Subject: Teaching robot for our ROS courses

Hello,

We run robotics courses for colleges and need a small robot car on mecanum wheels, on which students learn mapping and navigation under ROS. It needs a scanning lidar, a colour camera looking ahead and an onboard computer. We expect to sell about 1,000 a year, as a middle-priced product.

It works indoors on hard floors. It has to fit a locker bay of 280 x 250 x 175 mm with its aerial folded, and weigh no more than 4 kg. Students will add up to 4 kg of their own instruments, centred on top. With that load it should reach 0.8 m/s on the level, even on a low battery, and climb a 1 in 12 wheelchair ramp. Old classroom floors are uneven: all four wheels must keep pressing on the floor where one stands 8 mm out of level with the other three. The lidar must see the whole half-circle ahead, with the load in place.

Students lift a robot by whatever comes to hand, so anything that looks like a handle has to hold the unloaded car.

Our computers measure 85 x 56 mm, with M2.5 holes on 58 x 49 mm. Our battery packs are nominally 11.1 V, and the classroom chargers give 12.6 V at 2 A through a 5.5 x 2.1 mm plug. Please reckon on a mean draw of 20 W and 2 hours between charges. A technician must be able to change the battery without taking the body apart. A teacher must be able to cut the drive while the computer keeps running.

It will be built in our own workshop, which does sheet metal and small machined parts. We can pay for moulds or dies only where a small piece is needed in the tens of thousands a year. Assembly is by hand, with ordinary tools.

Regards,
Course equipment purchasing

## Design

**What the wheels have to deliver**

My first mass budget is 2.9 kg. With a steel upper deck the estimate is 3.3 kg, and I use that for loads. With 4 kg on top the car weighs 7.3 x 9.81 = 72 N. I assume 5% rolling drag, 3.6 N. A 1 in 12 ramp adds 6 N.

On 75 mm wheels the ramp takes 9.6 x 0.0375 / 4 = 0.09 N m a wheel. A 12 V, 30:1 gear motor rated at 0.1 N m covers that, and the driver's current limit allows about 0.3 N m for starts. On a battery down to 9 V the motor idles at 365 x 9/12 = 274 rpm and loses 27 rpm to the drag on the level. That leaves 247 rpm, or 0.97 m/s.

A 100 mm wheel would need 0.12 N m on the ramp, above the rating. A 60 mm wheel would reach only 0.79 m/s on the low battery.

**Fitting four motors across a narrow body**

Each motor is 61 mm long behind its mounting face. Two lie end to end across the body with 5 mm between their caps, so each shaft drives its wheel directly. Motors lying lengthwise would need bevel gears.

The gearbox shaft sits 7 mm off centre, and I mount it low. The gearbox then clears the floor plate by 7 mm. Turned over, it would reach down to 12 mm above the ground, below the body's underside at 17 mm.

The body is 243 x 142 mm, with the wheels outside it. The battery lies between the axles.

**Four wheels on an uneven floor**

A mecanum car steers by the balance of four wheel forces, so an unloaded wheel turns it off course. A rigid chassis would leave one wheel light. Four sprung wheels would add links and let the load sway. I let the rear axle rock about a lengthwise pivot instead.

The swing is 3.5 degrees each way, ended by rubber pads. Over the 191 mm track that takes up 11.7 mm.

The pivot lies at the motors' mid-height. An 8 mm through shaft cannot pass the 5 mm gap between the caps, so there are two short brass journals. They run in plastic bushes in an aluminium saddle that straddles the motors.

With the payload over x = -19, the rear axle carries about 24 N of payload and 16 N of the car, so 20 N a wheel. At the carrier's middle that gives 20 x 95.5 = 1,910 N mm. Flat 2 mm steel beside the plug window would see 110 MPa; with ribs folded down 12 mm it sees about 14 MPa.

The price is stability. The car stands on a triangle, which at the payload's station reaches only 37 mm to each side. A load set well off centre leans the car onto a pad. How far off, and how hard a sideways start it bears, is still to be worked out.

**A wheel without a large mould**

A moulded wheel body would need two hands of tool. I use two laser-cut plates with ten tabs folded to 45 degrees, screwed to a turned hub. Two wheels are of each hand, so that the top rollers form an X from above.

Each roller covers 35.3 degrees of the 36 degree pitch. The gap lowers the wheel by less than 0.001 mm.

The 40,000 rollers a year do justify moulds: a glass-filled nylon core with a TPU tread over it. Ball bearings would mean 80 a car, so dry plastic bushes run on a stainless sleeve, clamped between the tabs by a 2 mm axle and lock nuts. The axle's threads are rolled, as 40,000 a year also pay for that tool.

The tabs pass a flat floor by only about 1 mm, too little for deep carpet. With one wheel 8 mm out of level the axle leans, and a tab 20 mm along it from the contact comes 20 x 8/191 = 0.8 mm lower. The tread's squash may take the rest, so the tabs' place must be worked out again before release.

The gearbox's own bush carries the overhung wheel. The contact wanders along each roller, so 20 N acts up to 36 mm beyond the boss, with up to 8 N sideways at the tread on starts. The 6 mm shaft then sees (720 + 300) / 21.2 = 48 MPa. The bush's wear is the open question.

**Keeping the load out of the lidar's view**

On the top deck the lidar would have the payload beside it. I put it on the main deck at the nose, with its beam at about 114 mm, and carry the payload on a raised deck whose top is at 125 mm. The computer stands at the rear of that deck with its ports in reach.

Two rails sweep down from the raised deck to the nose. They drop below the beam early enough to leave the front half-circle clear. Behind that, the rails, legs and motor leads cast shadows, which the software must mask.

**Rails that will be used as handles**

Someone will lift the car by one rail. Taken as an 8 x 2 mm beam 109 mm long, it sees 32.4 x 109 / 4 / 5.33 = 166 MPa, and 331 MPa if snatched at twice the weight. Aluminium 5052 yields near 190 MPa, so this deck is S355 steel. Two tabs behind the nose bar tie it down to the main deck. Lifted there, the 10 mm bar spans 80 mm between them and sees 32.4 x 80 / 4 / 6.67 = 97 MPa.

Under the payload, the 26.5 mm of metal between a window and the front opening sees 1,400 / 17.7 = 79 MPa and sags about 0.6 mm. Aluminium would sag three times as far.

**Sheet metal at a thousand a year**

Press tools are out, so panels are laser-cut, folded where needed, deburred and powder coated. Most are 2 mm aluminium; the motor brackets and rear carrier are mild steel. Every fold has an inside radius of one thickness.

The body wall is one strip with four rolled corners and a welded seam at the tail. Its shaft slots are open below, so it drops over the finished chassis. Fourteen identical lugs, located by slots and welded in, carry the nuts for both panels. Screw holes are 4 mm wherever a weld or several bends place the nut.

**Power, stopping and leads**

The pack holds 11.1 x 5.1 = 57 Wh, or 2.8 hours at 20 W. The charging socket feeds the pack's own port through a fuse and a diode.

The controller is our own four-layer board, 57 x 88 mm, with four motor bridges and a 5 V, 3 A supply for the computer. Its enable switch holds on the transistor that feeds the bridges, so it stops the drive whatever the firmware does, and the computer runs on. It is a small slide switch between the decks, not an emergency button.

Each motor has one six-core lead. The front leads lie in clips on the walls, and all four rise through two oval grommets that pass their plugs. The rear leads have slack for the swing. The computer's four USB plugs pull out from outside.

**Building it and getting back in**

Motors, saddle and rear axle go on the floor plate first. The wall drops over them, and then come the camera, the main deck with lidar and controller, and the raised deck with the computer. Couplings and wheels follow.

The battery goes in last, on a hatch from below. Four screws release it, and its leads have a loop that lets it down far enough to unplug.

**Check against the brief**

- Size, 280 x 250 x 175 mm: met, 250 x 226 x 155 mm over bumpers, wheels and folded aerial.
- Mass, 4 kg: met on the estimate of 3.3 kg; to be weighed.
- Payload, 4 kg: met for strength at 79 MPa in the deck. The free deck ahead of the computer is only about 53 mm deep, so a longer instrument needs its own plate on posts. That isn't in the model yet, and the buyer must be asked for the instruments' sizes.
- Speed, 0.8 m/s: met by calculation at 0.97 m/s on 9 V; the drag is assumed and to be tested.
- Ramp: to be tested. It takes 0.09 N m against 0.1 rated, and the margin is gone if the drag passes 6.5%. The crest takes about 3 mm of the 13 mm under the hatch screws.
- Uneven floor, 8 mm: met for the swing, 11.7 mm; the tabs' clearance there stays open.
- Lidar's view: met for the half-circle ahead, where the rails lie at least 5 mm under the beam's middle; shadowed behind.
- Lifting: met by calculation for a steady lift at the nose bar or one rail. A snatch at one rail is to be tested: its 331 MPa lies only 7% under the steel's yield of 355, and twice the weight is an assumption. The folded aerial and the raised deck's edges can be grasped too; whether they hold the car isn't shown, and must be calculated before release.
- Computer, battery voltage and charger: met with holes on 58 x 49 mm, an 11.1 V pack and a 5.5 x 2.1 mm socket, though the charging diode's voltage drop leaves the pack a little short of full.
- Running time, 2 hours: met, 2.8 hours, or 2.4 with 15% held back.
- Battery change: met from below, with four hatch screws, two plugs and two strap screws.
- Drive cut-off: missed. The circuit does what is asked, but the switch's lever lies about 20 mm behind the raised deck's front edge, so reaching it on a moving car is to be tested. Nobody should have to chase a car with fingers between its decks: a latching stop button, wired in series with this switch, must go on the outside. Its place has to be worked out within the locker's size, clear of the payload and the folded aerial, and so has a lead to the controller that still lets the raised deck come off.
- Tooling: met. The rollers and their axles earn their moulds and dies. The battery's foam pad, at 1,000 a year, would not earn even a simple steel-rule die, so it is a plain rectangle cut with a knife, at the cost of a little handwork.
- Gearbox bush life under the overhung wheels: to be tested.
- Camera: met for looking ahead, through the nose at 66 mm; its order must still specify colour.
- Hand assembly: met with hexagon keys, spanners, a cross-head driver and a soldering iron, once clinch nuts and bushes are pressed in.
- Price: not costed; it must be before release.

The model below doesn't yet have the stop button. It must be in before the design is released.

design.py (build123d, millimetres) builds the pieces and their assembly, and ends with product, the parts list, where each made piece names the folder of its shop programs. Its other words: bodies: what moves as one, the first standing still; joins: how the copies of a body hold; joints: a tree, each at 0 in the pose drawn; stops: copies that meet at the end of a range; rolls: how it runs on the floor; cables: drawn only; order: each copy with the way it comes from, and how far; show: about six seconds of the product at work; along: threaded on before the wire is fixed; carries: the load of its use; yearly: how many are made in a year; spec: the ratings, loads, sizes and flows of such a product; drives: what moves each axis; tools: tool points with their payload. Part 1 of 3:

FILE: design.py
"""Mecanum ROS robot car. x forward, y to its left, z up; the origin lies on the floor under the middle of the body."""
import math

from build123d import *


OVERALL_L, OVERALL_W, OVERALL_H = 250, 226, 155
SIDES = (-1, 1)  # right, left
UP = (Align.CENTER, Align.CENTER, Align.MIN)
DOWN = (Align.CENTER, Align.CENTER, Align.MAX)
FLIP = Rot(180, 0, 0)
CLEAR = {2: 2.4, 2.5: 2.9, 3: 3.4, 4: 4.5}  # clearance holes, ISO 273 medium
WIDE_HOLE = 4  # for an M3 whose nut is placed by a weld or by several bends
CLINCH = {3: (4.2, 6.3, 1.5), 4: (5.4, 7.9, 2)}  # self-clinching nuts: hole, body, height

# Body
SHEET = 2  # every fold has an inside radius of one thickness
BODY_L, BODY_W, BODY_H, CORNER_R = 243, 142, 70, 20
UNDERSIDE_Z = 17
FLOOR_Z = UNDERSIDE_Z + SHEET
DECK_Z = UNDERSIDE_Z + BODY_H
SEAM_GAP = 0.2  # welded butt seam in the middle of the tail
PANEL_GAP = 0.5  # deck and floor plate lie inside the wall
VENTS = [((-16.5, 72), 6.6, (14.5, 59.5), (39, 43), 2.6),  # rear end, its width, a point midway, front end, its width
         ((-26, 57.5), 7.4, (5, 50.3), (35, 36.5), 3),
         ((-37, 40), 8.6, (-5, 38.6), (30, 28.5), 3.2)]
SHAFT_SLOT_W, SHAFT_SLOT_Z = 18, 42  # open below, so that the wall drops over the shafts
SWITCH_Y, JACK_Y, PANEL_PARTS_Z = 36, -36, 76  # main switch and charging socket in the tail
SWITCH_CUT, JACK_HOLE = (19.4, 13.2), 8.4  # KCD1 rocker switch and M8 x 1 barrel socket, with room for the powder coat
BUMPER_D, BUMPER_H, BUMPER_Y, BUMPER_Z = 12, OVERALL_L - BODY_L, 44, 60  # on the tail: they meet a wall before the switch's rocker does

# Lugs: each sits by its tongue in a slot of the wall
# The plug weld that fills each slot is ground flush under the powder coat, and is not drawn
LUG_W, LUG_L, LUG_HOLE, LUG_R, LUG_TONGUE_W, LUG_PLAY = 16, 14.5, 9.5, 2, 8, 0.2
SCREW_X, SCREW_Y = BODY_L / 2 - SHEET - LUG_HOLE, BODY_W / 2 - SHEET - LUG_HOLE
LEG_X, DECK_SCREW_X, TAIL_SCREW_Y = -19, 72, 12
FLOOR_SCREW_X, FLOOR_SCREW_Y = 44, 32
DECK_SCREWS = [(DECK_SCREW_X, s * SCREW_Y) for s in SIDES]
FOOT_SCREWS = [(LEG_X, s * SCREW_Y) for s in SIDES] + [(-SCREW_X, s * TAIL_SCREW_Y) for s in SIDES]
FLOOR_SCREWS = [(e * FLOOR_SCREW_X, s * SCREW_Y) for e in SIDES for s in SIDES] + [(e * SCREW_X, s * FLOOR_SCREW_Y) for e in SIDES for s in SIDES]

# Main deck
GRILLE_X, GRILLE_Y, GRILLE_PITCH, GRILLE_W, GRILLE_SLITS = 40, 47, 6, 2, (12, 18, 24, 30, 24, 18, 12)
SIDE_SLOT_X, SIDE_SLOT_Y, SIDE_SLOT = -65, 48, (32, 12)
LEAD_HOLE_X, LEAD_HOLE_Y, LEAD_HOLE_D = -88, 26, 18
CROSS_SLOT_X, CROSS_SLOT = 14, (24, 6)
SPARE_HOLES = [(-26, 51, 3), (48, 19, 2.5)]  # x, y on both sides, diameter
GROMMET_WALL, GROMMET_RIM, GROMMET_FLANGE = 2, 2.5, 2  # in the openings that leads pass
CLIP, CLIP_BASE, CLIP_ROOM, CLIP_ARM = (12, 18), 1.5, (11, 5.2), 1.2  # self-adhesive
WALL_CLIP_X, WALL_CLIP_Z = (46, -35), 75  # the body's leads lie along the side walls, so that the deck comes off without them
LIDAR_CLIP_AT, COUPLER_CLIP_AT = (0, -33), (-91, 58)  # under the deck, and on it

# Raised deck
RAISED_Z = 125
LEG_W, TAIL_LEG_W, FOOT_L, RELIEF_W, RELIEF_DEPTH = 20, 40, 17, 2.5, 6
ROLL_X, ROLL_R, ROLL_ANGLE = -5, 225, 25  # the rails leave the flat here, on this inside radius, and then run straight to the nose
RAIL_W, NOSE_BAR_W, OPENING_START, OPENING_FRONT_R, OPENING_REAR_R = 8, 10, 13, 12, 4
RAISED_WINDOWS = [(-71, 12, 36, 50, 3), (-29, -10, 16, 26, 3), (-35, 25, 9, 20, 4), (-56, -52, 43, 12, 5)]  # x, y, length, width, corner
RAISED_HOLES = [(-10, 31, 3.2), (-19, 30, 2.5), (-35.5, 65, 3), (-80, 65, 2.5), (-100, 65, 2.5), (-96, 50, 2.5)]  # x, y on both sides, diameter
RAISED_MIDDLE_HOLE = (-11, 2.5)  # x, diameter
KEY_HOLE_D = 6.5  # each foot's screw passes through on its driver
NOSE_TAB_Y, NOSE_TAB_W, NOSE_TAB_KNEE, NOSE_TAB_ANGLE = 40, 16, 3, 35  # two tabs step down behind the nose bar and are screwed to the main deck
NOSE_SCREW_X, NOSE_FOOT_END = 94.5, 5
NOSE_SCREWS = [(NOSE_SCREW_X, s * NOSE_TAB_Y) for s in SIDES]

# Axles
WHEEL_D, WHEEL_W = 75, 35
AXLE_Z = WHEEL_D / 2
FRONT_X, WHEELBASE = 76, 155
REAR_X = FRONT_X - WHEELBASE
WHEEL_Y = (OVERALL_W - WHEEL_W) / 2
WHEELS = [("front right", FRONT_X, -1, -1), ("front left", FRONT_X, 1, 1), ("rear right", REAR_X, -1, 1), ("rear left", REAR_X, 1, -1)]  # name, x, side, hand

# Mecanum wheel
ROLLERS, ROLLER_ANGLE, ROLLER_CIRCLE_R = 10, 45, 31
PLATE_T, PLATE_BORE, TAB_W, TAB_FOLD, TAB_HOLE = 1.5, 15.2, 7.4, 7.5, 2.2
TAB_CIRCLE_R = ROLLER_CIRCLE_R - 0.6  # the tabs stand in from their holes, so that they pass the floor by 1
TOOTH_TIP, PLATE_SLOT_W, PLATE_SLOT_END = 4, 2, 4.3  # along the rim, from a roller's middle
TAB_SPAN = 2 * (TAB_FOLD + WHEEL_W / 2) * math.sin(math.radians(ROLLER_ANGLE))  # over both tabs, along the roller
TAB_REACH = (WHEEL_W / 2 - TAB_FOLD) * math.sin(math.radians(ROLLER_ANGLE))  # from the fold to the hole
TREAD_L = 30
ROLLER_BUSH = (3, 4.5, 5, 7.5, 0.75)  # bore, outside, length, flange and its thickness: one at each end, dry-running
CORE_L, CORE_D, CORE_BORE, CORE_DRAFT = 30.2, 6.6, 3.6, 0.55  # over the bushes' flanges it has 0.65 of end play
CORE_SEAT, CORE_SEAT_DEPTH = ROLLER_BUSH[1] - 0.1, 4.5  # at its floor; with its draft it grips the bush by 0.05 on average
CORE_COLLAR_HEX, CORE_COLLAR_L = 8, 2  # it keys the tread
SLEEVE_D, SLEEVE_WALL, SLEEVE_L = ROLLER_BUSH[0] - 0.1, 0.4, TAB_SPAN - 2 * PLATE_T  # the nuts clamp it between the tabs, and the bushes run on it
ROLLER_AXLE_D, ROLLER_AXLE_L, ROLLER_THREAD_L = 2, 42, 4
HUB_D, SPIGOT_D, HUB_SCREW_R, HUB_SCREWS, HUB_SCREW_START = 32, 15, 11.5, 3, 60
HUB_MOUTH_D, HUB_MOUTH_DEPTH = 13, 10.5
HUB_BORE, HUB_BORE_DEPTH, HUB_HEX, HUB_HEX_DEPTH = 10, 17.5, 10.1, 10.5
PLATE_SCREW, PLATE_SCREW_L, PLATE_HEAD_D, COUNTERSINK_D = 2, 6, 3.8, 4.4  # ISO 7046 M2 in an ISO 15065 countersink
HUB_THREAD_L, HUB_DRILL_DEPTH, HUB_DRILL_D = 5.5, 7, 1.6
LEAD_IN, HUB_LEAD_IN, EDGE_BREAK = 0.4, 1, 0.3

# Coupling
COLLAR_D, COLLAR_L, COUPLING_HEX, COUPLING_HEX_L, PILOT_D, COUPLING_L = 15, 7.5, 10, 10, 9.9, 17
COUPLING_BORE, COUPLING_BORE_DEPTH, WHEEL_SCREW = 6.02, 15, 4
SET_SCREW, SET_SCREW_L, SET_SCREW_Z, SET_SCREW_WAYS = 3, 4, -3.5, [(0, 1, 0), (1, 0, 0)]  # on the flat, and square to it

# Gear motor, 37 mm spur gearbox with a 6 mm D shaft
MOTOR_Y = 63.5
GEARBOX_D, GEARBOX_L, CAN_D, CAN_L, ENCODER_L, SHAFT_OFFSET = 37, 22, 33, 29, 10, 7
BOSS_D, BOSS_L, SHAFT_D, SHAFT_L, SHAFT_FLAT, FLAT_L = 12, 6, 6, 21, 5.5, 12
MOTOR_RING_R, MOTOR_THREAD_L = 15.5, 4
MOTOR_HOLES = [(MOTOR_RING_R * math.cos(math.radians(a)), MOTOR_RING_R * math.sin(math.radians(a))) for a in (30, 150, 210, 330)]
MOTOR_Z = AXLE_Z + SHAFT_OFFSET
ENCODER_MID = GEARBOX_L + CAN_L + ENCODER_L / 2
BOSS_HOLE = BOSS_D + 0.3

# Front motor brackets
BRACKET_W, BRACKET_H, BRACKET_FOOT, BRACKET_R = 42, 43, 33, 5
BRACKET_HOLES = [(-13, 12), (13, 12), (0, 26)]  # along the robot, and inward from the outer face

# Pendulum axle
SWING = 3.5
CARRIER_W, CARRIER_TOP, CARRIER_BOTTOM = 50, 23, 18.5  # heights from the pivot
CARRIER_RIB_L, CARRIER_RIB_H, CARRIER_EAR_W, CARRIER_WINDOW, CARRIER_R = 116, 12, 22, (24, 26), 3
SADDLE_CHANNEL, SADDLE_H, SADDLE_W, SADDLE_WALL, SADDLE_HOLES = 65, 40, 24, 6, (40, 12)
SADDLE_L = SADDLE_CHANNEL - 1  # over the milled faces on which the bushes' flanges seat
PIVOT_BUSH = (8, 10, 5.5, 15, 1)  # bore, outside, length, flange and its thickness; dry-running
PIVOT_SEAT, PIVOT_PLAY = PIVOT_BUSH[1] - 0.02, 0.5  # the play is along the axis, between the two journals' heads
PIVOT_SCREW = 4  # tightened to 2 N m, it clamps the journal's end on the bare steel of the carrier's ear
JOURNAL_D, JOURNAL_BORE, JOURNAL_HEAD_D, JOURNAL_HEAD_T = PIVOT_BUSH[0] - 0.06, PIVOT_SCREW + 0.2, 14, 1.5
JOURNAL_L = (SADDLE_L - CARRIER_W + PIVOT_PLAY) / 2 + PIVOT_BUSH[4]
PAD_D, PAD_H, PAD_X = 10, 3, REAR_X + 13

# Battery on its hatch
BATTERY_X, BATTERY = 4, (56, 70, 38)
BATTERY_SOCKET_AT, CHARGE_SOCKET_AT = (-12, 24), (-12, -24)  # the pack's outlet, and its own charging port
XT30, XT30_GRIP, XT30_KEY, XT30_PITCH = (10.2, 5.2, 6), 8, 1.2, 5  # socket, a plug's length behind it, the cut corners, the poles
FOAM, FOAM_FITTED = (40, 20, 5), 3.5  # cut with a knife, so its corners are square
STRAP_W, STRAP_INSIDE, STRAP_L, STRAP_HOLE_X = 24, 57, 92, 40
HATCH, HATCH_R, HATCH_SCREWS = (102, 102), 6, (44, 91)
LIP_W, LIP_H, LIP_Y = 20, 13, 35.5
OPENING_PLAY = 1.5

# Camera: board 32 square with an M12 lens
CAMERA_Z, LENS_HOLE, LENS_D, LENS_L, LENS_GLASS_D = 66, 15.8, 15, 17, 9.5
CAMERA_BOARD, CAMERA_HOLES, PCB_T, SMALL_POST_L = 32, 28, 1.6, 5
CAMERA_X = BODY_L / 2 - LENS_L - PCB_T
CAMERA_BRACKET_X = CAMERA_X - SMALL_POST_L - SHEET
CAMERA_BRACKET_W, CAMERA_BRACKET_FOOT, CAMERA_BRACKET_HOLES, CAMERA_WINDOW = 36, 20, (13, 9), (14, 9)
CAMERA_SOCKET_UP = 6

# Lidar and its serial adapter
LIDAR_X, LIDAR_D, LIDAR_BASE_H, LIDAR_H, LIDAR_CAP_D, LIDAR_TOP_D, LIDAR_BLEND = 79, 52, 21, 36, 36, 34.5, 1
LIDAR_SCREW_R, LIDAR_THREAD_L, LIDAR_LEAD_HOLE, LIDAR_ROTOR_D, LIDAR_SPINDLE_D = 21, 6, 14, 30, 12
LIDAR_HOLES = [(LIDAR_SCREW_R * math.cos(math.radians(a)), LIDAR_SCREW_R * math.sin(math.radians(a))) for a in (60, 180, 300)]
ADAPTER_X, ADAPTER_HOLES = 29, (12, 34)
ADAPTER, ADAPTER_SOCKET_Y = (18, 40), 6
ADAPTER_Z = DECK_Z - SHEET - SMALL_POST_L - PCB_T

# Sockets and plugs: length, width, height
XH6, XH2, PH4 = (17.4, 5.8, 7), (7.4, 5.8, 7), (9.9, 4.5, 6)  # JST XH at 2.5 pitch, JST PH at 2.0
SOCKET_WALL, SOCKET_FLOOR, PLUG_PROUD, PLUG_GRIP, KEY_W = 0.7, 1.5, 2, 0.04, 1.5
USB_A_SHELL, USB_A_TONGUE, USB_A_GRIP, USB_A_IN = (12, 4.5, 12), (11.1, 1.8), (15.5, 7.5, 12), 8.7  # USB-A; its lead leaves sideways
USB_C_SHELL, USB_C_TONGUE, USB_C_GRIP, USB_C_IN = (8.25, 2.4, 6.65), (6.6, 0.7), (12, 6.4, 13), 5.9  # USB-C
RELIEF_L, RELIEF_D = 5, (5.5, 4.2)  # a moulded plug's strain relief
SWITCH_TABS, SWITCH_TAB, SWITCH_DEPTH = (0, 7), (0.8, 4.8, 7), 20  # the main switch's two tabs
RECEPTACLE = (3.2, 7, 17)  # insulated, for a tab of 4.8 x 0.8
CHARGE_FUSE, CHARGE_DIODE = (3.2, 8), (5.6, 10)  # diameter and length, sleeved

# Motor controller; places are in the board's own coordinates
BOARD_HOLES, BOARD_HOLE_D = (49, 58), 2.7  # M2.5 on 58 x 49, as on the computer
CONTROLLER_X, CONTROLLER_Y, CONTROLLER, CONTROLLER_R, CONTROLLER_HOLES_Y, BRASS_POST_L = -49, 4, (57, 88), 2, -11, 10
CONTROLLER_Z, CONTROLLER_T = DECK_Z + BRASS_POST_L, 2  # thick, as the terminals overhang the posts
CONTROLLER_HOLES = [(e * BOARD_HOLES[0] / 2, CONTROLLER_HOLES_Y + s * BOARD_HOLES[1] / 2) for e in SIDES for s in SIDES]
MOTOR_SOCKET_X, MOTOR_SOCKET_PITCH = -17.5, 18.6
MOTOR_SOCKETS = [(MOTOR_SOCKET_X, k * MOTOR_SOCKET_PITCH) for k in (-1.5, 1.5, -0.5, 0.5)]  # in the order of WHEELS
FIVE_VOLT_AT, SERIAL_AT = (1.5, 9.5), (1, -37.5)
TRIMMER_AT, TRIMMER_WINDOW = (-15.5, 40.4), (14, 7)  # the current limit is set through the raised deck
POWER_TERMINAL_AT, POWER_TERMINAL, POWER_PITCH = (13.5, 39), (10.2, 7.6, 10), 5
CAN_TERMINAL_AT, CAN_TERMINAL, CAN_PITCH = (24, 40), (5.6, 6.2, 6.5), 2.54
ENABLE_AT, ENABLE, ENABLE_LEVER, ENABLE_THROW = (23.8, -28), (6.5, 13.8, 7), (9, 5, 2.5), 4  # E-Switch EG1224
MODE_AT, MODE, MODE_LEVER, MODE_THROW = (-25.6, -31), (4.4, 8.6, 4.7), (4, 2, 2), 2  # C&K OS102011MA1Q
MODE_PEGS, MODE_PEG_HOLE = 8.2, 1.5  # its frame is soldered in by two pegs
DISPLAY_AT, DISPLAY, DISPLAY_SOCKET, HEADER_PITCH = (26, -10), 27, (2.5, 17.8, 11), 2.54

# Computer, 85 x 56; places are in the board's own coordinates
COMPUTER_X, COMPUTER, COMPUTER_HOLES_Y, BLACK_POST_L, BLACK_POST_STUD = -73.5, (56, 85), 10, 8, 6
COMPUTER_Z = RAISED_Z + BLACK_POST_L
COMPUTER_HOLES = [(e * BOARD_HOLES[0] / 2, COMPUTER_HOLES_Y + s * BOARD_HOLES[1] / 2) for e in SIDES for s in SIDES]
PORT_Y, USB_X, USB, USB_MOUTH, USB_DEPTH, USB_LEVELS = -44.5, (-19, -1), (14.2, 17.5, 15.5), (12.6, 5.2), 10, (3.6, 11.9)
LAN_X, LAN, LAN_MOUTH = 17.8, (16, 21.5, 13.5), (12, 8.2)
END_PORTS, END_PORT_H = [(15, 9), (0, 11.2), (-15, 9)], 3.2  # x and width: USB-C supply, mini HDMI, USB-C host
SINK_L, SINK_H, SINK_UNDER, SINK_LUG, FIN_PITCH, FINS = 65, 10, 3.5, 7, 2.6, 20
SINK_SCREW_AT, SINK_SCREW_RECESS, SINK_SCREW_HEAD = (10, 7), (6, 0.8), (4, 0.6)  # diameter and depth
HEADER_PINS, HEADER_BASE_H, HEADER_PIN_H, PIN_W = 20, 3.2, 9, 0.8
HEADER_STRIP = (HEADER_PITCH + PIN_W, (HEADER_PINS - 1) * HEADER_PITCH + PIN_W, 1.5)
TAIL_L = 1.5  # soldered pins stand out under the board
LAN_TAILS = [(s * 6.6, 3) for s in SIDES] + [(s * 4.4, 3) for s in SIDES] + [(s * 7.4, y) for s in SIDES for y in (8, 11, 14, 19)]  # from the mouth's middle
USB_TAILS = [(s * 6.5, y) for s in SIDES for y in (4, 10)]
AERIAL_SOCKET_AT = (-10, 30)

# Antenna on an SMA bulkhead socket, 1/4-36
ANTENNA_X, ANTENNA_Y, SMA_HOLE, SMA_D, SMA_PITCH, SMA_HEX, SMA_L, SMA_NUT_H = -110, 55, 6.7, 6.35, 0.706, 8, 9, 2.2
ROD_D, ROD_L, ROD_GROOVES, TONGUE_W = 9, 94, (22, 80, 82), 3.5
KNUCKLE_Z = OVERALL_H - ROD_D / 2
COUPLING_NUT_Z, COUPLING_NUT_H, GRIP_D, GRIP_H = 2.5, 2, 10, 8


# ---------------------------------------------------------------- sheet metal

def folded_section(*points, thickness=SHEET):
    """Section of a folded strip: one face runs through the points, the metal lies to its left."""
    corners = [Vector(p) for p in points]
    normals = [Vector(-(b - a).Y, (b - a).X).normalized() for a, b in zip(corners, corners[1:])]
    pairs = list(zip([normals[0], *normals], [*normals, normals[-1]]))
    others = [c + (m + n) * thickness / (1 + m.dot(n)) for c, (m, n) in zip(corners, pairs)]
    with BuildSketch(mode=Mode.PRIVATE) as section:
        Polygon(*others[::-1], *corners, align=None)
        for corner, other, (m, n) in list(zip(corners, others, pairs))[1:-1]:
            outside, inside = (corner, other) if m.cross(n).Z > 0 else (other, corner)
            fillet(section.vertices().sort_by_distance(inside)[0], thickness)
            fillet(section.vertices().sort_by_distance(outside)[0], 2 * thickness)
    return section.sketch


def vent_outline(rear, rear_w, middle, front, front_w):
    """A curved slot that narrows toward the front."""
    spine = Edge.make_three_point_arc(rear, middle, front)
    upper, lower = ([spine @ t + (spine % t).rotate(Axis.Z, 90) * side * (rear_w + (front_w - rear_w) * t) / 2 for t in (0, 0.5, 1)] for side in (1, -1))
    with BuildSketch(mode=Mode.PRIVATE) as vent:
        with BuildLine():
            ThreePointArc(*upper)
            ThreePointArc(upper[2], spine @ 1 + (spine % 1) * front_w / 2, lower[2])
            ThreePointArc(*lower[::-1])
            ThreePointArc(lower[0], spine @ 0 - (spine % 0) * rear_w / 2, upper[0])
        make_face()
    return vent.sketch


def panel_outline():
    inset = SHEET + PANEL_GAP
    return RectangleRounded(BODY_L - 2 * inset, BODY_W - 2 * inset, CORNER_R - inset)


def make_body_wall():
    vents = [vent_outline(*vent) for vent in VENTS]
    with BuildPart() as wall:
        with BuildSketch(Plane.XY.offset(UNDERSIDE_Z)):
            RectangleRounded(BODY_L, BODY_W, CORNER_R)
            RectangleRounded(BODY_L - 2 * SHEET, BODY_W - 2 * SHEET, CORNER_R - SHEET, mode=Mode.SUBTRACT)
            with Locations((-BODY_L / 2, 0)):
                Rectangle(4 * SHEET, SEAM_GAP, mode=Mode.SUBTRACT)
        extrude(amount=BODY_H)
        with BuildSketch(Plane.XZ):  # vents and shaft slots, through both sides
            add(vents)
            with Locations((FRONT_X, UNDERSIDE_Z), (REAR_X, UNDERSIDE_Z)):
                SlotCenterToCenter(2 * (SHAFT_SLOT_Z - UNDERSIDE_Z), SHAFT_SLOT_W, rotation=90)
        extrude(amount=BODY_W, both=True, mode=Mode.SUBTRACT)
        with BuildSketch(Plane.YZ):  # camera opening
            with Locations((0, CAMERA_Z)):
                Circle(LENS_HOLE / 2)
        extrude(amount=BODY_L, mode=Mode.SUBTRACT)
        with BuildSketch(Plane.YZ):  # switch and charging socket
            with Locations((SWITCH_Y, PANEL_PARTS_Z)):
                Rectangle(*SWITCH_CUT)
            with Locations((JACK_Y, PANEL_PARTS_Z)):
                Circle(JACK_HOLE / 2)
        extrude(amount=-BODY_L, mode=Mode.SUBTRACT)
        with Locations(*LUGS), Locations((-LUG_HOLE, 0)):  # slots for the lugs' tongues
            Box(4 * SHEET, LUG_TONGUE_W + LUG_PLAY, SHEET + LUG_PLAY, align=UP, mode=Mode.SUBTRACT)
    return wall.part


def make_wall_lug():
    """The panel bears on z = 0 and the wall on x = -LUG_HOLE; the screw is the z axis."""
    with BuildPart() as lug:
        with BuildSketch() as outline:
            with Locations((-LUG_HOLE, 0)):
                Rectangle(LUG_L, LUG_W, align=(Align.MIN, Align.CENTER))
                Rectangle(SHEET, LUG_TONGUE_W, align=(Align.MAX, Align.CENTER))
            fillet(outline.vertices().group_by(Axis.X)[-1], LUG_R)
            Circle(CLINCH[3][0] / 2, mode=Mode.SUBTRACT)
        extrude(amount=SHEET)
    return lug.part


def make_main_deck():
    with BuildPart() as deck:
        with BuildSketch():
            panel_outline()
            with Locations(*DECK_SCREWS, *FOOT_SCREWS):
                Circle(WIDE_HOLE / 2, mode=Mode.SUBTRACT)
            for side in SIDES:
                for k, length in enumerate(GRILLE_SLITS):
                    with Locations((GRILLE_X + (k - len(GRILLE_SLITS) // 2) * GRILLE_PITCH, side * GRILLE_Y)):
                        SlotOverall(length, GRILLE_W, rotation=90, mode=Mode.SUBTRACT)
                with Locations((SIDE_SLOT_X, side * SIDE_SLOT_Y)):
                    SlotOverall(*SIDE_SLOT, mode=Mode.SUBTRACT)
                with Locations((LEAD_HOLE_X, side * LEAD_HOLE_Y)):
                    Circle(LEAD_HOLE_D / 2, mode=Mode.SUBTRACT)
                for x, y, d in SPARE_HOLES:
                    with Locations((x, side * y)):
                        Circle(d / 2, mode=Mode.SUBTRACT)
            with Locations(*NOSE_SCREWS):
                Circle(CLINCH[3][0] / 2, mode=Mode.SUBTRACT)
            with Locations((CROSS_SLOT_X, 0)):
                SlotOverall(*CROSS_SLOT, rotation=90, mode=Mode.SUBTRACT)
            with Locations((CONTROLLER_X, CONTROLLER_Y)), Locations(*CONTROLLER_HOLES):
                Circle(CLEAR[2.5] / 2, mode=Mode.SUBTRACT)
            with Locations((ADAPTER_X, 0)), GridLocations(*ADAPTER_HOLES, 2, 2):
                Circle(CLEAR[2] / 2, mode=Mode.SUBTRACT)
            with Locations((LIDAR_X, 0)):
                Circle(LIDAR_LEAD_HOLE / 2, mode=Mode.SUBTRACT)
                with Locations(*LIDAR_HOLES):
                    Circle(CLEAR[2.5] / 2, mode=Mode.SUBTRACT)
        extrude(amount=SHEET)
    return deck.part


def make_raised_deck():
    side_leg = folded_section((BODY_W / 2 - FOOT_L, DECK_Z), (BODY_W / 2, DECK_Z), (BODY_W / 2, RAISED_Z), (BODY_W / 2 - RELIEF_DEPTH, RAISED_Z))
    tail_leg = folded_section((RELIEF_DEPTH - BODY_L / 2, RAISED_Z), (-BODY_L / 2, RAISED_Z), (-BODY_L / 2, DECK_Z), (FOOT_L - BODY_L / 2, DECK_Z))
    roll_axis = Axis((ROLL_X, 0, RAISED_Z - SHEET - ROLL_R), (0, 1, 0))
    start = Plane(origin=(ROLL_X, 0, RAISED_Z - SHEET / 2), x_dir=(0, 1, 0), z_dir=(1, 0, 0))
    opening_from = math.degrees(OPENING_START / ROLL_R)
    nose = Plane(Pos(roll_axis.position) * Rot(0, ROLL_ANGLE, 0) * Pos(0, 0, ROLL_R + SHEET))  # the top of the straight end
    nose_l = (BODY_L / 2 - nose.origin.X) / nose.x_dir.X
    root, knee = (nose.from_local_coords((nose_l - NOSE_BAR_W - back, 0)) for back in (0, NOSE_TAB_KNEE))
    heel_x = knee.X - (knee.Z - DECK_Z - SHEET) / math.tan(math.radians(NOSE_TAB_ANGLE))
    nose_tab = folded_section((root.X, root.Z), (knee.X, knee.Z), (heel_x, DECK_Z + SHEET), (NOSE_SCREW_X - NOSE_FOOT_END, DECK_Z + SHEET))
    with BuildPart() as opening:  # the room between the rails
        with BuildSketch(Plane(Pos(roll_axis.position) * Rot(0, opening_from, 0) * Pos(-roll_axis.position) * start.location)):
            Rectangle(BODY_W - 2 * RAIL_W, 4 * SHEET)
        revolve(axis=roll_axis, revolution_arc=ROLL_ANGLE)
        fillet(opening.edges().filter_by(GeomType.LINE).filter_by(Axis.Y, reverse=True).sort_by(Axis.X)[:2], OPENING_REAR_R)
    with BuildPart() as tabs:
        with BuildSketch(*[Plane.XZ.offset(y) for _, y in NOSE_SCREWS]):
            add(nose_tab)
        extrude(amount=NOSE_TAB_W / 2, both=True)
        fillet(tabs.edges().filter_by(Axis.Z).group_by(Axis.X)[0], NOSE_FOOT_END)
    with BuildPart() as deck:
        with BuildSketch(start):  # the rolled rails
            Rectangle(BODY_W, SHEET)
        revolve(axis=roll_axis, revolution_arc=ROLL_ANGLE)
        add(opening.part, mode=Mode.SUBTRACT)
        with BuildSketch(nose):  # their straight ends and the nose bar
            RectangleRounded(2 * nose_l, BODY_W, CORNER_R)
            RectangleRounded(2 * (nose_l - NOSE_BAR_W), BODY_W - 2 * RAIL_W, OPENING_FRONT_R, mode=Mode.SUBTRACT)
            split(bisect_by=Plane.YZ)
        extrude(amount=-SHEET)
        add(tabs.part)
        with BuildSketch(Plane.XY.offset(RAISED_Z)) as flat:
            with Locations((ROLL_X, 0)):
                Rectangle(BODY_L / 2 + ROLL_X, BODY_W, align=(Align.MAX, Align.CENTER))
            fillet(flat.vertices().group_by(Axis.X)[0], CORNER_R)
            with Locations(*[(LEG_X, s * BODY_W / 2) for s in SIDES]):  # the legs fold out of these notches
                RectangleRounded(LEG_W + 2 * RELIEF_W, 2 * RELIEF_DEPTH, 1, mode=Mode.SUBTRACT)
            with Locations((-BODY_L / 2, 0)):
                RectangleRounded(2 * RELIEF_DEPTH, TAIL_LEG_W + 2 * RELIEF_W, 1, mode=Mode.SUBTRACT)
            for x, y, length, width, corner in RAISED_WINDOWS:
                with Locations((x, y)):
                    RectangleRounded(length, width, corner, mode=Mode.SUBTRACT)
            with Locations((CONTROLLER_X, CONTROLLER_Y)), Locations(TRIMMER_AT):
                SlotOverall(*TRIMMER_WINDOW, mode=Mode.SUBTRACT)
            for x, y, d in [*RAISED_HOLES, (ANTENNA_X, ANTENNA_Y, SMA_HOLE)]:
                with Locations((x, y), (x, -y)):
                    Circle(d / 2, mode=Mode.SUBTRACT)
            with Locations((RAISED_MIDDLE_HOLE[0], 0)):
                Circle(RAISED_MIDDLE_HOLE[1] / 2, mode=Mode.SUBTRACT)
            with Locations((COMPUTER_X, 0)), Locations(*COMPUTER_HOLES):
                Circle(CLEAR[2.5] / 2, mode=Mode.SUBTRACT)
            with Locations(*FOOT_SCREWS):
                Circle(KEY_HOLE_D / 2, mode=Mode.SUBTRACT)
        extrude(amount=-SHEET)
        with BuildSketch(Plane.YZ.offset(LEG_X)):
            add(side_leg)
            mirror(about=Plane.YZ)
        extrude(amount=LEG_W / 2, both=True)
        with BuildSketch(Plane.XZ):
            add(tail_leg)
        extrude(amount=TAIL_LEG_W / 2, both=True)
        with Locations(*[(x, y, DECK_Z) for x, y in FOOT_SCREWS + NOSE_SCREWS]):
            Cylinder(WIDE_HOLE / 2, SHEET, align=UP, mode=Mode.SUBTRACT)
    return deck.part


BRACKET_SCREWS = [(FRONT_X + x, s * (MOTOR_Y + SHEET - inward)) for s in SIDES for x, inward in BRACKET_HOLES]
CAMERA_SCREWS = [(CAMERA_BRACKET_X + CAMERA_BRACKET_HOLES[0], s * CAMERA_BRACKET_HOLES[1]) for s in SIDES]
SADDLE_SCREWS = [(REAR_X + e * SADDLE_HOLES[0] / 2, s * SADDLE_HOLES[1] / 2) for e in SIDES for s in SIDES]
HATCH_HOLES = [(BATTERY_X + e * HATCH_SCREWS[0] / 2, s * HATCH_SCREWS[1] / 2) for e in SIDES for s in SIDES]
STRAP_SCREWS = [(BATTERY_X + e * STRAP_HOLE_X, 0) for e in SIDES]


def make_floor_plate():
    with BuildPart() as floor:
        with BuildSketch():
            panel_outline()
            with Locations((BATTERY_X, 0)):  # battery and strap come up through here
                RectangleRounded(STRAP_INSIDE + 2 * (SHEET + OPENING_PLAY), 2 * (LIP_Y + SHEET + OPENING_PLAY), 3, mode=Mode.SUBTRACT)
                RectangleRounded(STRAP_L + 2 * OPENING_PLAY, STRAP_W + 2 * OPENING_PLAY, 2, mode=Mode.SUBTRACT)
            with Locations(*FLOOR_SCREWS, *CAMERA_SCREWS):  # the camera is centred in its opening before it is screwed down
                Circle(WIDE_HOLE / 2, mode=Mode.SUBTRACT)
            with Locations(*BRACKET_SCREWS, *SADDLE_SCREWS):
                Circle(CLEAR[3] / 2, mode=Mode.SUBTRACT)
            with Locations(*HATCH_HOLES):
                Circle(CLINCH[3][0] / 2, mode=Mode.SUBTRACT)
        extrude(amount=SHEET)
    return floor.part


def make_battery_hatch():
    notch_y = LIP_Y - 2 * SHEET
    lip = folded_section((notch_y, 0), (LIP_Y + SHEET, 0), (LIP_Y + SHEET, LIP_H))
    with BuildPart() as hatch:
        with BuildSketch():
            RectangleRounded(*HATCH, HATCH_R)
            with GridLocations(0, HATCH[1], 1, 2):
                RectangleRounded(LIP_W + 2 * RELIEF_W, HATCH[1] - 2 * notch_y, 1, mode=Mode.SUBTRACT)
            with GridLocations(*HATCH_SCREWS, 2, 2):
                Circle(CLEAR[3] / 2, mode=Mode.SUBTRACT)
            with GridLocations(2 * STRAP_HOLE_X, 0, 2, 1):
                Circle(WIDE_HOLE / 2, mode=Mode.SUBTRACT)
        extrude(amount=SHEET)
        with BuildSketch(Plane.YZ):
            add(lip)
            mirror(about=Plane.YZ)
        extrude(amount=LIP_W / 2, both=True)
        fillet(hatch.edges().filter_by(Axis.Y).group_by(Axis.Z)[-1], 2)
    return hatch.part


def make_battery_strap():
    half, top = STRAP_INSIDE / 2, BATTERY[2] + FOAM_FITTED
    section = folded_section((-STRAP_L / 2, 0), (-half, 0), (-half, top), (half, top), (half, 0), (STRAP_L / 2, 0))
    with BuildPart() as strap:
        with BuildSketch(Plane.XZ):
            add(section)
        extrude(amount=STRAP_W / 2, both=True)
        ends = strap.edges().filter_by(Axis.Z).group_by(Axis.X)
        fillet(ends[0] + ends[-1], 2)
        with GridLocations(2 * STRAP_HOLE_X, 0, 2, 1):
            Hole(CLINCH[3][0] / 2)
    return strap.part


def make_battery_pad():
    with BuildPart() as pad:
        Box(*FOAM, align=UP)
    return pad.part


def make_motor_bracket():
    """The foot stands on z = 0 and points to -y; the outer face is y = 0."""
    section = folded_section((-BRACKET_FOOT, 0), (0, 0), (0, BRACKET_H))
    with BuildPart() as bracket:
        with BuildSketch(Plane.YZ):
            add(section)
        extrude(amount=BRACKET_W / 2, both=True)
        fillet(bracket.edges().filter_by(Axis.Y).group_by(Axis.Z)[-1] + bracket.edges().filter_by(Axis.Z).group_by(Axis.Y)[0], BRACKET_R)
        with Locations(*[(x, -inward) for x, inward in BRACKET_HOLES]):
            Hole(CLINCH[3][0] / 2)
        with BuildSketch(Plane.XZ):
            with Locations((0, AXLE_Z - FLOOR_Z)):
                Circle(BOSS_HOLE / 2)
            with Locations((0, MOTOR_Z - FLOOR_Z)), Locations(*MOTOR_HOLES):
                Circle(CLEAR[3] / 2)
        extrude(amount=SHEET, mode=Mode.SUBTRACT)
    return bracket.part


def make_pendulum_carrier():
    """The pivot is the x axis."""
    end, side, flat_w = MOTOR_Y + SHEET, CARRIER_W / 2, CARRIER_W - 4 * SHEET
    along = folded_section((end, -CARRIER_BOTTOM), (end, CARRIER_TOP), (-end, CARRIER_TOP), (-end, -CARRIER_BOTTOM))
    across = folded_section((side, CARRIER_TOP - CARRIER_RIB_H), (side, CARRIER_TOP), (-side, CARRIER_TOP), (-side, CARRIER_TOP - CARRIER_RIB_H))
    with BuildPart() as carrier:
        with BuildSketch(Plane.YZ):  # top and motor flanges
            add(along)
        extrude(amount=flat_w / 2, both=True)
        fillet(carrier.edges().filter_by(Axis.Y).group_by(Axis.Z)[0], CARRIER_R)
        with BuildSketch(Plane.XZ):  # stiffening ribs
            add(across)
        extrude(amount=CARRIER_RIB_L / 2, both=True)
        with BuildSketch(Plane.YZ.offset(side - SHEET), Plane.YZ.offset(-side)):  # pivot ears
            Circle(CARRIER_EAR_W / 2)
            Rectangle(CARRIER_EAR_W, CARRIER_TOP - CARRIER_RIB_H, align=(Align.CENTER, Align.MIN))
            Circle(CLINCH[PIVOT_SCREW][0] / 2, mode=Mode.SUBTRACT)
        extrude(amount=SHEET)
        with BuildSketch(Plane.XZ):  # the gearboxes slide up into these slots
            with Locations((0, -CARRIER_BOTTOM)):
                SlotCenterToCenter(2 * (CARRIER_BOTTOM - SHAFT_OFFSET), BOSS_HOLE, rotation=90)
            with Locations(*MOTOR_HOLES):
                Circle(CLEAR[3] / 2)
        extrude(amount=end, both=True, mode=Mode.SUBTRACT)
        with BuildSketch(Plane.XY.offset(CARRIER_TOP)):  # window for the motor plugs
            RectangleRounded(*CARRIER_WINDOW, CARRIER_R)
        extrude(amount=-SHEET, mode=Mode.SUBTRACT)
    return carrier.part


def make_camera_bracket():
    """The foot stands on z = 0 and points to +x; the back is x = 0."""
    middle = CAMERA_Z - FLOOR_Z
    section = folded_section((0, middle + CAMERA_BRACKET_W / 2), (0, 0), (CAMERA_BRACKET_FOOT, 0))
    with BuildPart() as bracket:
        with BuildSketch(Plane.XZ):
            add(section)
        extrude(amount=CAMERA_BRACKET_W / 2, both=True)
        fillet(bracket.edges().filter_by(Axis.X).group_by(Axis.Z)[-1] + bracket.edges().filter_by(Axis.Z).group_by(Axis.X)[-1], 3)
        with Locations(*[(CAMERA_BRACKET_HOLES[0], s * CAMERA_BRACKET_HOLES[1]) for s in SIDES]):
            Hole(CLINCH[3][0] / 2)
        with BuildSketch(Plane.YZ):
            with Locations((0, middle)), GridLocations(CAMERA_HOLES, CAMERA_HOLES, 2, 2):
                Circle(CLEAR[2] / 2)
            with Locations((0, middle + CAMERA_SOCKET_UP)):
                RectangleRounded(*CAMERA_WINDOW, 2)
        extrude(amount=SHEET, mode=Mode.SUBTRACT)
    return bracket.part


# ---------------------------------------------------------------- wheel

def make_left_hand_plate():
    """The face that shows is z = 0; the tabs rise toward the other plate."""
    inner, outer = TAB_CIRCLE_R - TAB_W / 2, TAB_CIRCLE_R + TAB_W / 2
    rise = Vector(0, 1, 0).rotate(Axis.X, ROLLER_ANGLE)
    eye = Vector(ROLLER_CIRCLE_R, TAB_FOLD, 0) + rise * TAB_REACH
    section = folded_section((PLATE_SLOT_END, 0), (TAB_FOLD, 0), (eye.Y, eye.Z), thickness=PLATE_T)
    with BuildPart() as tab:
        with BuildSketch(Plane.YZ.offset(inner)):
            add(section)
        extrude(amount=TAB_W)
        with Locations(Location(eye, (ROLLER_ANGLE, 0, 0))):
            with Locations((TAB_CIRCLE_R - ROLLER_CIRCLE_R, 0)):
                Cylinder(TAB_W / 2, PLATE_T, align=UP)
            Cylinder(TAB_HOLE / 2, PLATE_T, align=UP, mode=Mode.SUBTRACT)
    tooth = [(outer, TOOTH_TIP), (outer, PLATE_SLOT_END), (inner - PLATE_SLOT_W, PLATE_SLOT_END)]
    with BuildPart() as plate:
        with BuildSketch():
            Polygon(*[Vector(p).rotate(Axis.Z, k * 360 / ROLLERS) for k in range(ROLLERS) for p in tooth], align=None)
            with PolarLocations(inner - PLATE_SLOT_W / 2, ROLLERS), Locations((0, PLATE_SLOT_END)):
                Circle(PLATE_SLOT_W / 2, mode=Mode.SUBTRACT)  # the round end of each relief
            Circle(PLATE_BORE / 2, mode=Mode.SUBTRACT)
        extrude(amount=PLATE_T)
        with Locations(FLIP), PolarLocations(HUB_SCREW_R, HUB_SCREWS, HUB_SCREW_START):
            CounterSinkHole(CLEAR[PLATE_SCREW] / 2, COUNTERSINK_D / 2, counter_sink_angle=90)
        with PolarLocations(0, ROLLERS):
            add(tab.part)
    return plate.part


def make_right_hand_plate():
    left = make_left_hand_plate()
    with BuildPart() as plate:
        mirror(left, about=Plane.XZ)
    return plate.part


def tread_radius(along):
    """The roller's radius at which it touches the wheel's circle, so that the wheel runs round."""
    lean, low, high = math.sin(math.radians(ROLLER_ANGLE)), 0, math.pi / 4
    for _ in range(40):
        turn = (low + high) / 2
        gap = WHEEL_D / 2 - ROLLER_CIRCLE_R / math.cos(turn)
        reached = ROLLER_CIRCLE_R * math.tan(turn) / lean + gap * math.sin(turn) * lean
        low, high = (turn, high) if reached < along else (low, turn)
    return gap * math.sqrt(1 - (math.sin(turn) * lean) ** 2)


def make_roller_core():
    end, seat = CORE_L / 2, CORE_L / 2 - CORE_SEAT_DEPTH
    draft = math.tan(math.radians(CORE_DRAFT))
    mouth = CORE_SEAT / 2 + draft * (CORE_SEAT_DEPTH - EDGE_BREAK)
    with BuildPart() as core:
        with BuildSketch(Plane.XZ):
            Polygon((CORE_BORE / 2, 0), (CORE_D / 2 + draft * end, 0), (CORE_D / 2, end), (mouth + EDGE_BREAK, end), (mouth, end - EDGE_BREAK),
                    (CORE_SEAT / 2, seat), (CORE_BORE / 2 + draft * seat, seat), align=None)
        revolve(axis=Axis.Z)
        with BuildSketch():
            RegularPolygon(CORE_COLLAR_HEX / 2, 6, major_radius=False)
            Circle(CORE_D / 2 - EDGE_BREAK, mode=Mode.SUBTRACT)
        extrude(amount=CORE_COLLAR_L / 2, taper=2 * CORE_DRAFT)
        mirror(about=Plane.XY)
    return core.part


def make_roller_tread():
    end, inner, core = tread_radius(TREAD_L / 2), (CORE_SEAT + CORE_D) / 4, make_roller_core()
    with BuildPart() as tread:
        with BuildSketch(Plane.XZ):
            with BuildLine():
                ThreePointArc((end, -TREAD_L / 2), (tread_radius(0), 0), (end, TREAD_L / 2))
                Polyline((end, TREAD_L / 2), (inner, TREAD_L / 2), (inner, -TREAD_L / 2), (end, -TREAD_L / 2))
            make_face()
        revolve(axis=Axis.Z)
        add(core, mode=Mode.SUBTRACT)
    return tread.part


def make_roller_sleeve():
    with BuildPart() as sleeve:
        Cylinder(SLEEVE_D / 2, SLEEVE_L)
        Hole(SLEEVE_D / 2 - SLEEVE_WALL)
    return sleeve.part


def make_roller_axle():
    with BuildPart() as axle:
        Cylinder(ROLLER_AXLE_D / 2, ROLLER_AXLE_L)
        chamfer(axle.edges().filter_by(GeomType.CIRCLE), EDGE_BREAK)
    return axle.part


def make_wheel_hub():
    """+z is the wheel's outer side."""
    face = WHEEL_W / 2
    with BuildPart() as hub:
        Cylinder(HUB_D / 2, WHEEL_W - 2 * PLATE_T)
        Cylinder(SPIGOT_D / 2, WHEEL_W)
        chamfer(hub.edges().filter_by(GeomType.CIRCLE).filter_by(lambda e: e.radius > SPIGOT_D / 2 + 1 or abs(e.arc_center.Z) > face - 0.1), EDGE_BREAK)
        with Locations((0, 0, face)):
            CounterBoreHole(CLEAR[WHEEL_SCREW] / 2, HUB_MOUTH_D / 2, HUB_MOUTH_DEPTH)
        with Locations((0, 0, -face)):
            Cylinder(HUB_BORE / 2, HUB_BORE_DEPTH, align=UP, mode=Mode.SUBTRACT)
            Cone(HUB_BORE / 2 + HUB_LEAD_IN, HUB_BORE / 2, HUB_LEAD_IN, align=UP, mode=Mode.SUBTRACT)
        with BuildSketch(Plane.XY.offset(-face)):
            RegularPolygon(HUB_HEX / 2, 6, major_radius=False)
        extrude(amount=HUB_HEX_DEPTH, mode=Mode.SUBTRACT)
        with Locations(Rot(), FLIP), Locations((0, 0, face - PLATE_T)), PolarLocations(HUB_SCREW_R, HUB_SCREWS, HUB_SCREW_START):
            CounterBoreHole(HUB_DRILL_D / 2, PLATE_SCREW / 2, HUB_THREAD_L, HUB_DRILL_DEPTH)  # tapped from both faces
    return hub.part


def make_coupling():
    """The hub seats on z = 0; the shaft's flat faces +y."""
    with BuildPart() as coupling:
        Cylinder(COLLAR_D / 2, COLLAR_L, align=DOWN)
        Cylinder(PILOT_D / 2, COUPLING_L, align=UP)
        rims = coupling.edges().filter_by(GeomType.CIRCLE).group_by(Axis.Z)
        chamfer(rims[0] + rims[-1], LEAD_IN)
        with BuildSketch():
            RegularPolygon(COUPLING_HEX / 2, 6, major_radius=False)
        extrude(amount=COUPLING_HEX_L)
        with Locations((0, 0, -COLLAR_L)):
            Cylinder(COUPLING_BORE / 2, COUPLING_BORE_DEPTH, align=UP, mode=Mode.SUBTRACT)
            Cone(COUPLING_BORE / 2 + LEAD_IN, COUPLING_BORE / 2, LEAD_IN, align=UP, mode=Mode.SUBTRACT)
        Hole(WHEEL_SCREW / 2)
        with Locations(*[Plane((0, 0, SET_SCREW_Z), z_dir=outward) for outward in SET_SCREW_WAYS]):
            Cylinder(SET_SCREW / 2, COLLAR_D, align=UP, mode=Mode.SUBTRACT)
    return coupling.part


# ---------------------------------------------------------------- pivot

def make_pivot_saddle():
    with BuildPart() as saddle:
        with BuildSketch(Plane.XZ):  # stock channel, faced on both legs
            Rectangle(SADDLE_L, SADDLE_H, align=(Align.CENTER, Align.MIN))
            with Locations((0, SADDLE_WALL)):
                Rectangle(SADDLE_CHANNEL - 2 * SADDLE_WALL, SADDLE_H, align=(Align.CENTER, Align.MIN), mode=Mode.SUBTRACT)
        extrude(amount=SADDLE_W / 2, both=True)
        with Locations(Location((0, 0, MOTOR_Z - FLOOR_Z), (0, 90, 0))):
            Hole(PIVOT_SEAT / 2)
        mouths = saddle.edges().filter_by(GeomType.CIRCLE).group_by(Axis.X)
        chamfer(mouths[0] + mouths[-1], LEAD_IN)
        with GridLocations(*SADDLE_HOLES, 2, 2):
            Hole(3 / 2)  # M3
    return saddle.part


def make_pivot_journal():
    """It seats on the carrier's ear at z = 0; the head bears on the bush's flange."""
    with BuildPart() as journal:
        Cylinder(JOURNAL_D / 2, JOURNAL_L, align=UP)
        with Locations((0, 0, JOURNAL_L)):
            Cylinder(JOURNAL_HEAD_D / 2, JOURNAL_HEAD_T, align=UP)
        ends = journal.edges().filter_by(GeomType.CIRCLE).group_by(Axis.Z)
        chamfer(ends[0] + ends[-1], EDGE_BREAK)
        Hole(JOURNAL_BORE / 2)
    return journal.part


def make_flanged_bush(size):
    """The flange seats on z = 0."""
    bore, outside, length, flange_d, flange_t = size
    with BuildPart() as bush:
        Cylinder(outside / 2, length - flange_t, align=DOWN)
        chamfer(bush.edges().group_by(Axis.Z)[0], 0.4 * flange_t)
        Cylinder(flange_d / 2, flange_t, align=UP)
        Hole(bore / 2)
        chamfer(bush.edges().group_by(Axis.Z)[-1].sort_by(SortBy.RADIUS)[0], 0.4 * flange_t)
    return bush.part


# ---------------------------------------------------------------- sockets, plugs and the controller

def cavity_outline(size):
    """A plug's section, with the rib that keys it."""
    with BuildSketch(mode=Mode.PRIVATE) as outline:
        Rectangle(size[0] - 2 * SOCKET_WALL, size[1] - 2 * SOCKET_WALL)
        Rectangle(KEY_W, size[1] / 2, align=(Align.CENTER, Align.MIN))
    return outline.sketch


def make_socket(size):
    cavity = cavity_outline(size)
    with BuildPart(mode=Mode.PRIVATE) as socket:
        Box(*size, align=UP)
        with BuildSketch(Plane.XY.offset(SOCKET_FLOOR)):
            add(cavity)
        extrude(amount=size[2], mode=Mode.SUBTRACT)
    return socket.part


def make_plug(size):
    """Drawn as it sits in its socket."""
    section = cavity_outline((size[0] + PLUG_GRIP, size[1]))
    with BuildPart() as plug:
        with BuildSketch(Plane.XY.offset(SOCKET_FLOOR)):
            add(section)
        extrude(amount=size[2] - SOCKET_FLOOR + PLUG_PROUD)
    return plug.part


def make_usb_plug(shell, tongue, grip, depth, sideways):
    """The socket's mouth is z = 0. A USB-A plug takes the tongue in its upper half, a USB-C plug in its middle."""
    back = shell[2] - depth
    with BuildPart() as plug:
        with BuildSketch(Plane.XY.offset(back)):
            RectangleRounded(*shell[:2], 0.5 if sideways else 0.48 * shell[1])
        extrude(amount=-shell[2])
        with BuildSketch():  # the contacts press on the tongue
            with Locations((0, tongue[1] / 2 if sideways else 0)):
                Rectangle(tongue[0], tongue[1] - PLUG_GRIP)
        extrude(amount=-depth, mode=Mode.SUBTRACT)
        with BuildSketch(Plane.XY.offset(back)):
            RectangleRounded(*grip[:2], 0.3 * grip[1])
        extrude(amount=grip[2])
        with Locations(usb_outlet(shell, grip, depth, sideways)):
            Cone(RELIEF_D[0] / 2, RELIEF_D[1] / 2, RELIEF_L, align=DOWN)
            Cylinder(RELIEF_D[1] / 2, 2 * RELIEF_L, align=DOWN)
    return plug.part


def usb_outlet(shell, grip, depth, sideways):
    """The end of the strain relief, facing along the lead."""
    back = shell[2] - depth
    return Location((grip[0] / 2 + RELIEF_L, 0, back + grip[2] / 2), (0, 90, 0)) if sideways else Location((0, 0, back + grip[2] + RELIEF_L))


def xt30_outline(inset):
    """Two cut corners key it; as on every XT30, the minus pole lies on their side."""
    with BuildSketch(mode=Mode.PRIVATE) as outline:
        Rectangle(XT30[0] - 2 * inset, XT30[1] - 2 * inset)
        chamfer(outline.vertices().group_by(Axis.X)[0], XT30_KEY)
    return outline.sketch


def make_xt30_socket(back):
    """It reaches so far behind z = 0."""
    outside, cavity = xt30_outline(0), xt30_outline(SOCKET_WALL)
    with BuildPart() as socket:
        with BuildSketch(Plane.XY.offset(-back)):
            add(outside)
        extrude(amount=back + XT30[2])
        with BuildSketch(Plane.XY.offset(SOCKET_FLOOR)):
            add(cavity)
        extrude(amount=XT30[2], mode=Mode.SUBTRACT)
    return socket.part


def make_battery_plug():
    """XT30, drawn as it sits in its socket."""
    outside, nose = xt30_outline(0), xt30_outline(SOCKET_WALL - PLUG_GRIP / 2)
    with BuildPart() as plug:
        with BuildSketch(Plane.XY.offset(XT30[2])):
            add(outside)
        extrude(amount=XT30_GRIP)
        with BuildSketch(Plane.XY.offset(XT30[2])):
            add(nose)
        extrude(amount=SOCKET_FLOOR - XT30[2])
    return plug.part

def make_receptacle():
    """Its mouth is z = 0."""
    with BuildPart() as receptacle:
        Box(*RECEPTACLE, align=UP)
        fillet(receptacle.edges().filter_by(Axis.Z), 0.8)
        Box(SWITCH_TAB[0] - PLUG_GRIP, SWITCH_TAB[1], SWITCH_TAB[2], align=UP, mode=Mode.SUBTRACT)
    return receptacle.part


def make_sleeved_part(size):
    with BuildPart() as part:
        Cylinder(size[0] / 2, size[1], align=UP)
        fillet(part.edges().filter_by(GeomType.CIRCLE), 0.15 * size[0])
    return part.part


def make_controller_board():
    with BuildPart() as board:
        with BuildSketch():
            RectangleRounded(*CONTROLLER, CONTROLLER_R)
            with Locations(*CONTROLLER_HOLES):
                Circle(BOARD_HOLE_D / 2, mode=Mode.SUBTRACT)
            with Locations(MODE_AT), GridLocations(0, MODE_PEGS, 1, 2):
                Circle(MODE_PEG_HOLE / 2, mode=Mode.SUBTRACT)
        extrude(amount=CONTROLLER_T)
    return board.part


def make_terminal(size, pitch):
    """Two screw clamps; the wires enter from +y."""
    length, depth, height = size
    with BuildPart() as terminal:
        with BuildSketch(Plane.YZ):
            Polygon((-depth / 2, 0), (depth / 2, 0), (depth / 2, 0.7 * height), (0.33 * depth, height), (-0.33 * depth, height), (-depth / 2, 0.7 * height), align=None)
        extrude(amount=length / 2, both=True)
        with Locations((0, 0, height)), GridLocations(pitch, 0, 2, 1):
            Cylinder(0.35 * pitch, 1.5, align=DOWN, mode=Mode.SUBTRACT)
        with Locations((0, depth / 2, 0.35 * height)), GridLocations(pitch, 0, 2, 1):
            Box(0.6 * pitch, depth, 0.6 * pitch, mode=Mode.SUBTRACT)
    return terminal.part


def make_board_switch(size):
    with BuildPart() as switch:
        Box(*size, align=UP)
        chamfer(switch.edges().group_by(Axis.Z)[-1], 0.4)
    return switch.part


def make_switch_lever(size, lever, throw):
    with BuildPart() as slider:
        with Locations((size[0] / 2, -throw / 2, size[2] / 2)):
            Box(*lever, align=(Align.MIN, Align.CENTER, Align.CENTER))
    return slider.part


def make_display():
    """OLED module on its 7-pin socket, which is the origin."""
    with BuildPart() as display:
        Box(*DISPLAY_SOCKET, align=UP)
        with Locations((1.5 - DISPLAY / 2, 0, DISPLAY_SOCKET[2])):
            Box(DISPLAY, DISPLAY, 1.2, align=UP)
            Box(DISPLAY - 8, DISPLAY, 3, align=UP)  # the glass
    return display.part


# ---------------------------------------------------------------- bought units

MOTOR_SOCKET = Location((0, -SHAFT_OFFSET - CAN_D / 2 + 3, -ENCODER_MID), (90, 0, 0))


def make_gear_motor():
    """The gearbox seats on z = 0; the shaft is the z axis, the gearbox's middle lies at -y."""
    socket = make_socket(XH6)
    with BuildPart() as motor:
        with Locations((0, -SHAFT_OFFSET)):
            Cylinder(CAN_D / 2, GEARBOX_L + CAN_L + ENCODER_L, align=DOWN)
            fillet(motor.edges().group_by(Axis.Z)[0], 1.5)
            Cylinder(GEARBOX_D / 2, GEARBOX_L, align=DOWN)
            with Locations((0, 0, -GEARBOX_L - CAN_L)):
                Torus(CAN_D / 2, 0.4, mode=Mode.SUBTRACT)  # seam of the encoder's cap
            with PolarLocations(MOTOR_RING_R, 6, 30):
                Cylinder(3 / 2, MOTOR_THREAD_L, align=DOWN, mode=Mode.SUBTRACT)
        Cylinder(BOSS_D / 2, BOSS_L, align=UP)
        Cylinder(SHAFT_D / 2 + 0.03, 2 * BOSS_L, mode=Mode.SUBTRACT)
        with Locations(MOTOR_SOCKET):
            Box(*XH6, align=UP, mode=Mode.SUBTRACT)
            add(socket)
    return motor.part


def make_motor_shaft():
    with BuildPart() as shaft:
        with Locations((0, 0, SHAFT_L)):
            Cylinder(SHAFT_D / 2, SHAFT_L + BOSS_L - 0.1, align=DOWN)
        chamfer(shaft.edges().group_by(Axis.Z)[-1], 0.5)
        with Locations((0, SHAFT_FLAT, SHAFT_L)):
            Box(SHAFT_D, SHAFT_D, FLAT_L, align=DOWN, mode=Mode.SUBTRACT)
    return shaft.part


def make_battery():
    outlet, charging_port = make_xt30_socket(0), make_socket(XH2)
    with BuildPart() as battery:
        Box(*BATTERY, align=UP)
        fillet(battery.edges().filter_by(Axis.Y), 9)  # six 18650 cells lie across the robot
        fillet(battery.faces().filter_by(Axis.Y).edges(), 2)
        with Locations((*BATTERY_SOCKET_AT, BATTERY[2])):
            add(outlet)
        with Locations((*CHARGE_SOCKET_AT, BATTERY[2])):
            add(charging_port)
    return battery.part


def make_main_switch():
    """KCD1 rocker switch; the rim seats on z = 0."""
    with BuildPart() as switch:
        Box(21, 15, 2, align=UP)
        Box(19.1, 12.7, 12.5, align=DOWN)
        with BuildSketch(Plane.XZ):
            Polygon((-8, 2), (8, 2), (8, 5), (0, 2.4), (-8, 2.4), align=None)  # the rocker
        extrude(amount=5.5, both=True)
        with BuildSketch(Plane.XZ):  # snap wedges
            Polygon((9.4, -SHEET), (9.4, -8), (10.2, -SHEET - 0.4), (10.2, -SHEET), align=None)
            mirror(about=Plane.YZ)
        extrude(amount=3, both=True)
        with Locations(*[(x, 0) for x in SWITCH_TABS]):
            Box(*SWITCH_TAB[:2], SWITCH_DEPTH, align=DOWN)
    return switch.part


JACK_DEPTH, JACK_TAG_X = 13, 2


def make_charging_socket():
    with BuildPart() as jack:
        Cylinder(5, 2, align=UP)
        Cylinder(4, 8, align=DOWN)
        Cylinder(3.25, JACK_DEPTH, align=DOWN)
        with Locations((0, 0, 2)):
            Cylinder(2.9, 10, align=DOWN, mode=Mode.SUBTRACT)
        Cylinder(1, 9, align=DOWN)
    return jack.part


CAMERA_SOCKET = Location((0, CAMERA_SOCKET_UP, 0), (180, 0, 0))


def make_camera():
    """The board's back is z = 0; the lens looks along +z."""
    socket = make_socket(PH4)
    with BuildPart() as camera:
        with BuildSketch():
            RectangleRounded(CAMERA_BOARD, CAMERA_BOARD, 2)
            with GridLocations(CAMERA_HOLES, CAMERA_HOLES, 2, 2):
                Circle(1.1, mode=Mode.SUBTRACT)
        extrude(amount=PCB_T)
        with Locations((0, 0, PCB_T)):
            Box(17, 17, 5, align=UP)  # lens holder
            Cylinder(LENS_D / 2, LENS_L, align=UP)
        with Locations((0, 0, PCB_T + LENS_L)):
            Cylinder(LENS_GLASS_D / 2, 2, align=DOWN, mode=Mode.SUBTRACT)
        with Locations(CAMERA_SOCKET):
            add(socket)
    return camera.part


def make_camera_glass():
    with BuildPart() as glass:
        with BuildSketch(Plane.XZ):
            with BuildLine():
                Polyline((0, 1.6), (0, 0), (LENS_GLASS_D / 2, 0), (LENS_GLASS_D / 2, 0.6), (2.5, 0.6))
                RadiusArc((2.5, 0.6), (0, 1.6), -3.7)
            make_face()
        revolve(axis=Axis.Z)
    return glass.part


LIDAR_SOCKET = Location((0, 0, PH4[2] - 2), (180, 0, 90))


def make_lidar_base():
    socket = make_socket(PH4)
    with BuildPart() as base:
        Cylinder(LIDAR_D / 2, LIDAR_BASE_H, align=UP)
        fillet(base.edges().group_by(Axis.Z)[-1], 1)
        with Locations((0, 0, LIDAR_BASE_H)):
            Cylinder(LIDAR_SPINDLE_D / 2 + 0.05, 10, align=DOWN, mode=Mode.SUBTRACT)
        with Locations(*LIDAR_HOLES):
            Cylinder(2.5 / 2, LIDAR_THREAD_L, align=UP, mode=Mode.SUBTRACT)
        with Locations(LIDAR_SOCKET):
            Box(*PH4, align=UP, mode=Mode.SUBTRACT)
            add(socket)
    return base.part


def make_lidar_window():
    height = LIDAR_H - LIDAR_BASE_H
    with BuildPart() as window:
        Cone(LIDAR_CAP_D / 2, LIDAR_TOP_D / 2, height, align=UP)
        fillet(window.edges().group_by(Axis.Z)[-1], 1)
        Cylinder(LIDAR_CAP_D / 2 + LIDAR_BLEND, LIDAR_BLEND / 5, align=UP)
        fillet(window.edges().filter_by(GeomType.CIRCLE).group_by(Axis.Z)[1].sort_by(SortBy.RADIUS)[0], 0.9 * LIDAR_BLEND)  # its foot blends into the base
        Cone(LIDAR_CAP_D / 2 - 1.2, LIDAR_TOP_D / 2 - 1.2, height - 1.2, align=UP, mode=Mode.SUBTRACT)
    return window.part
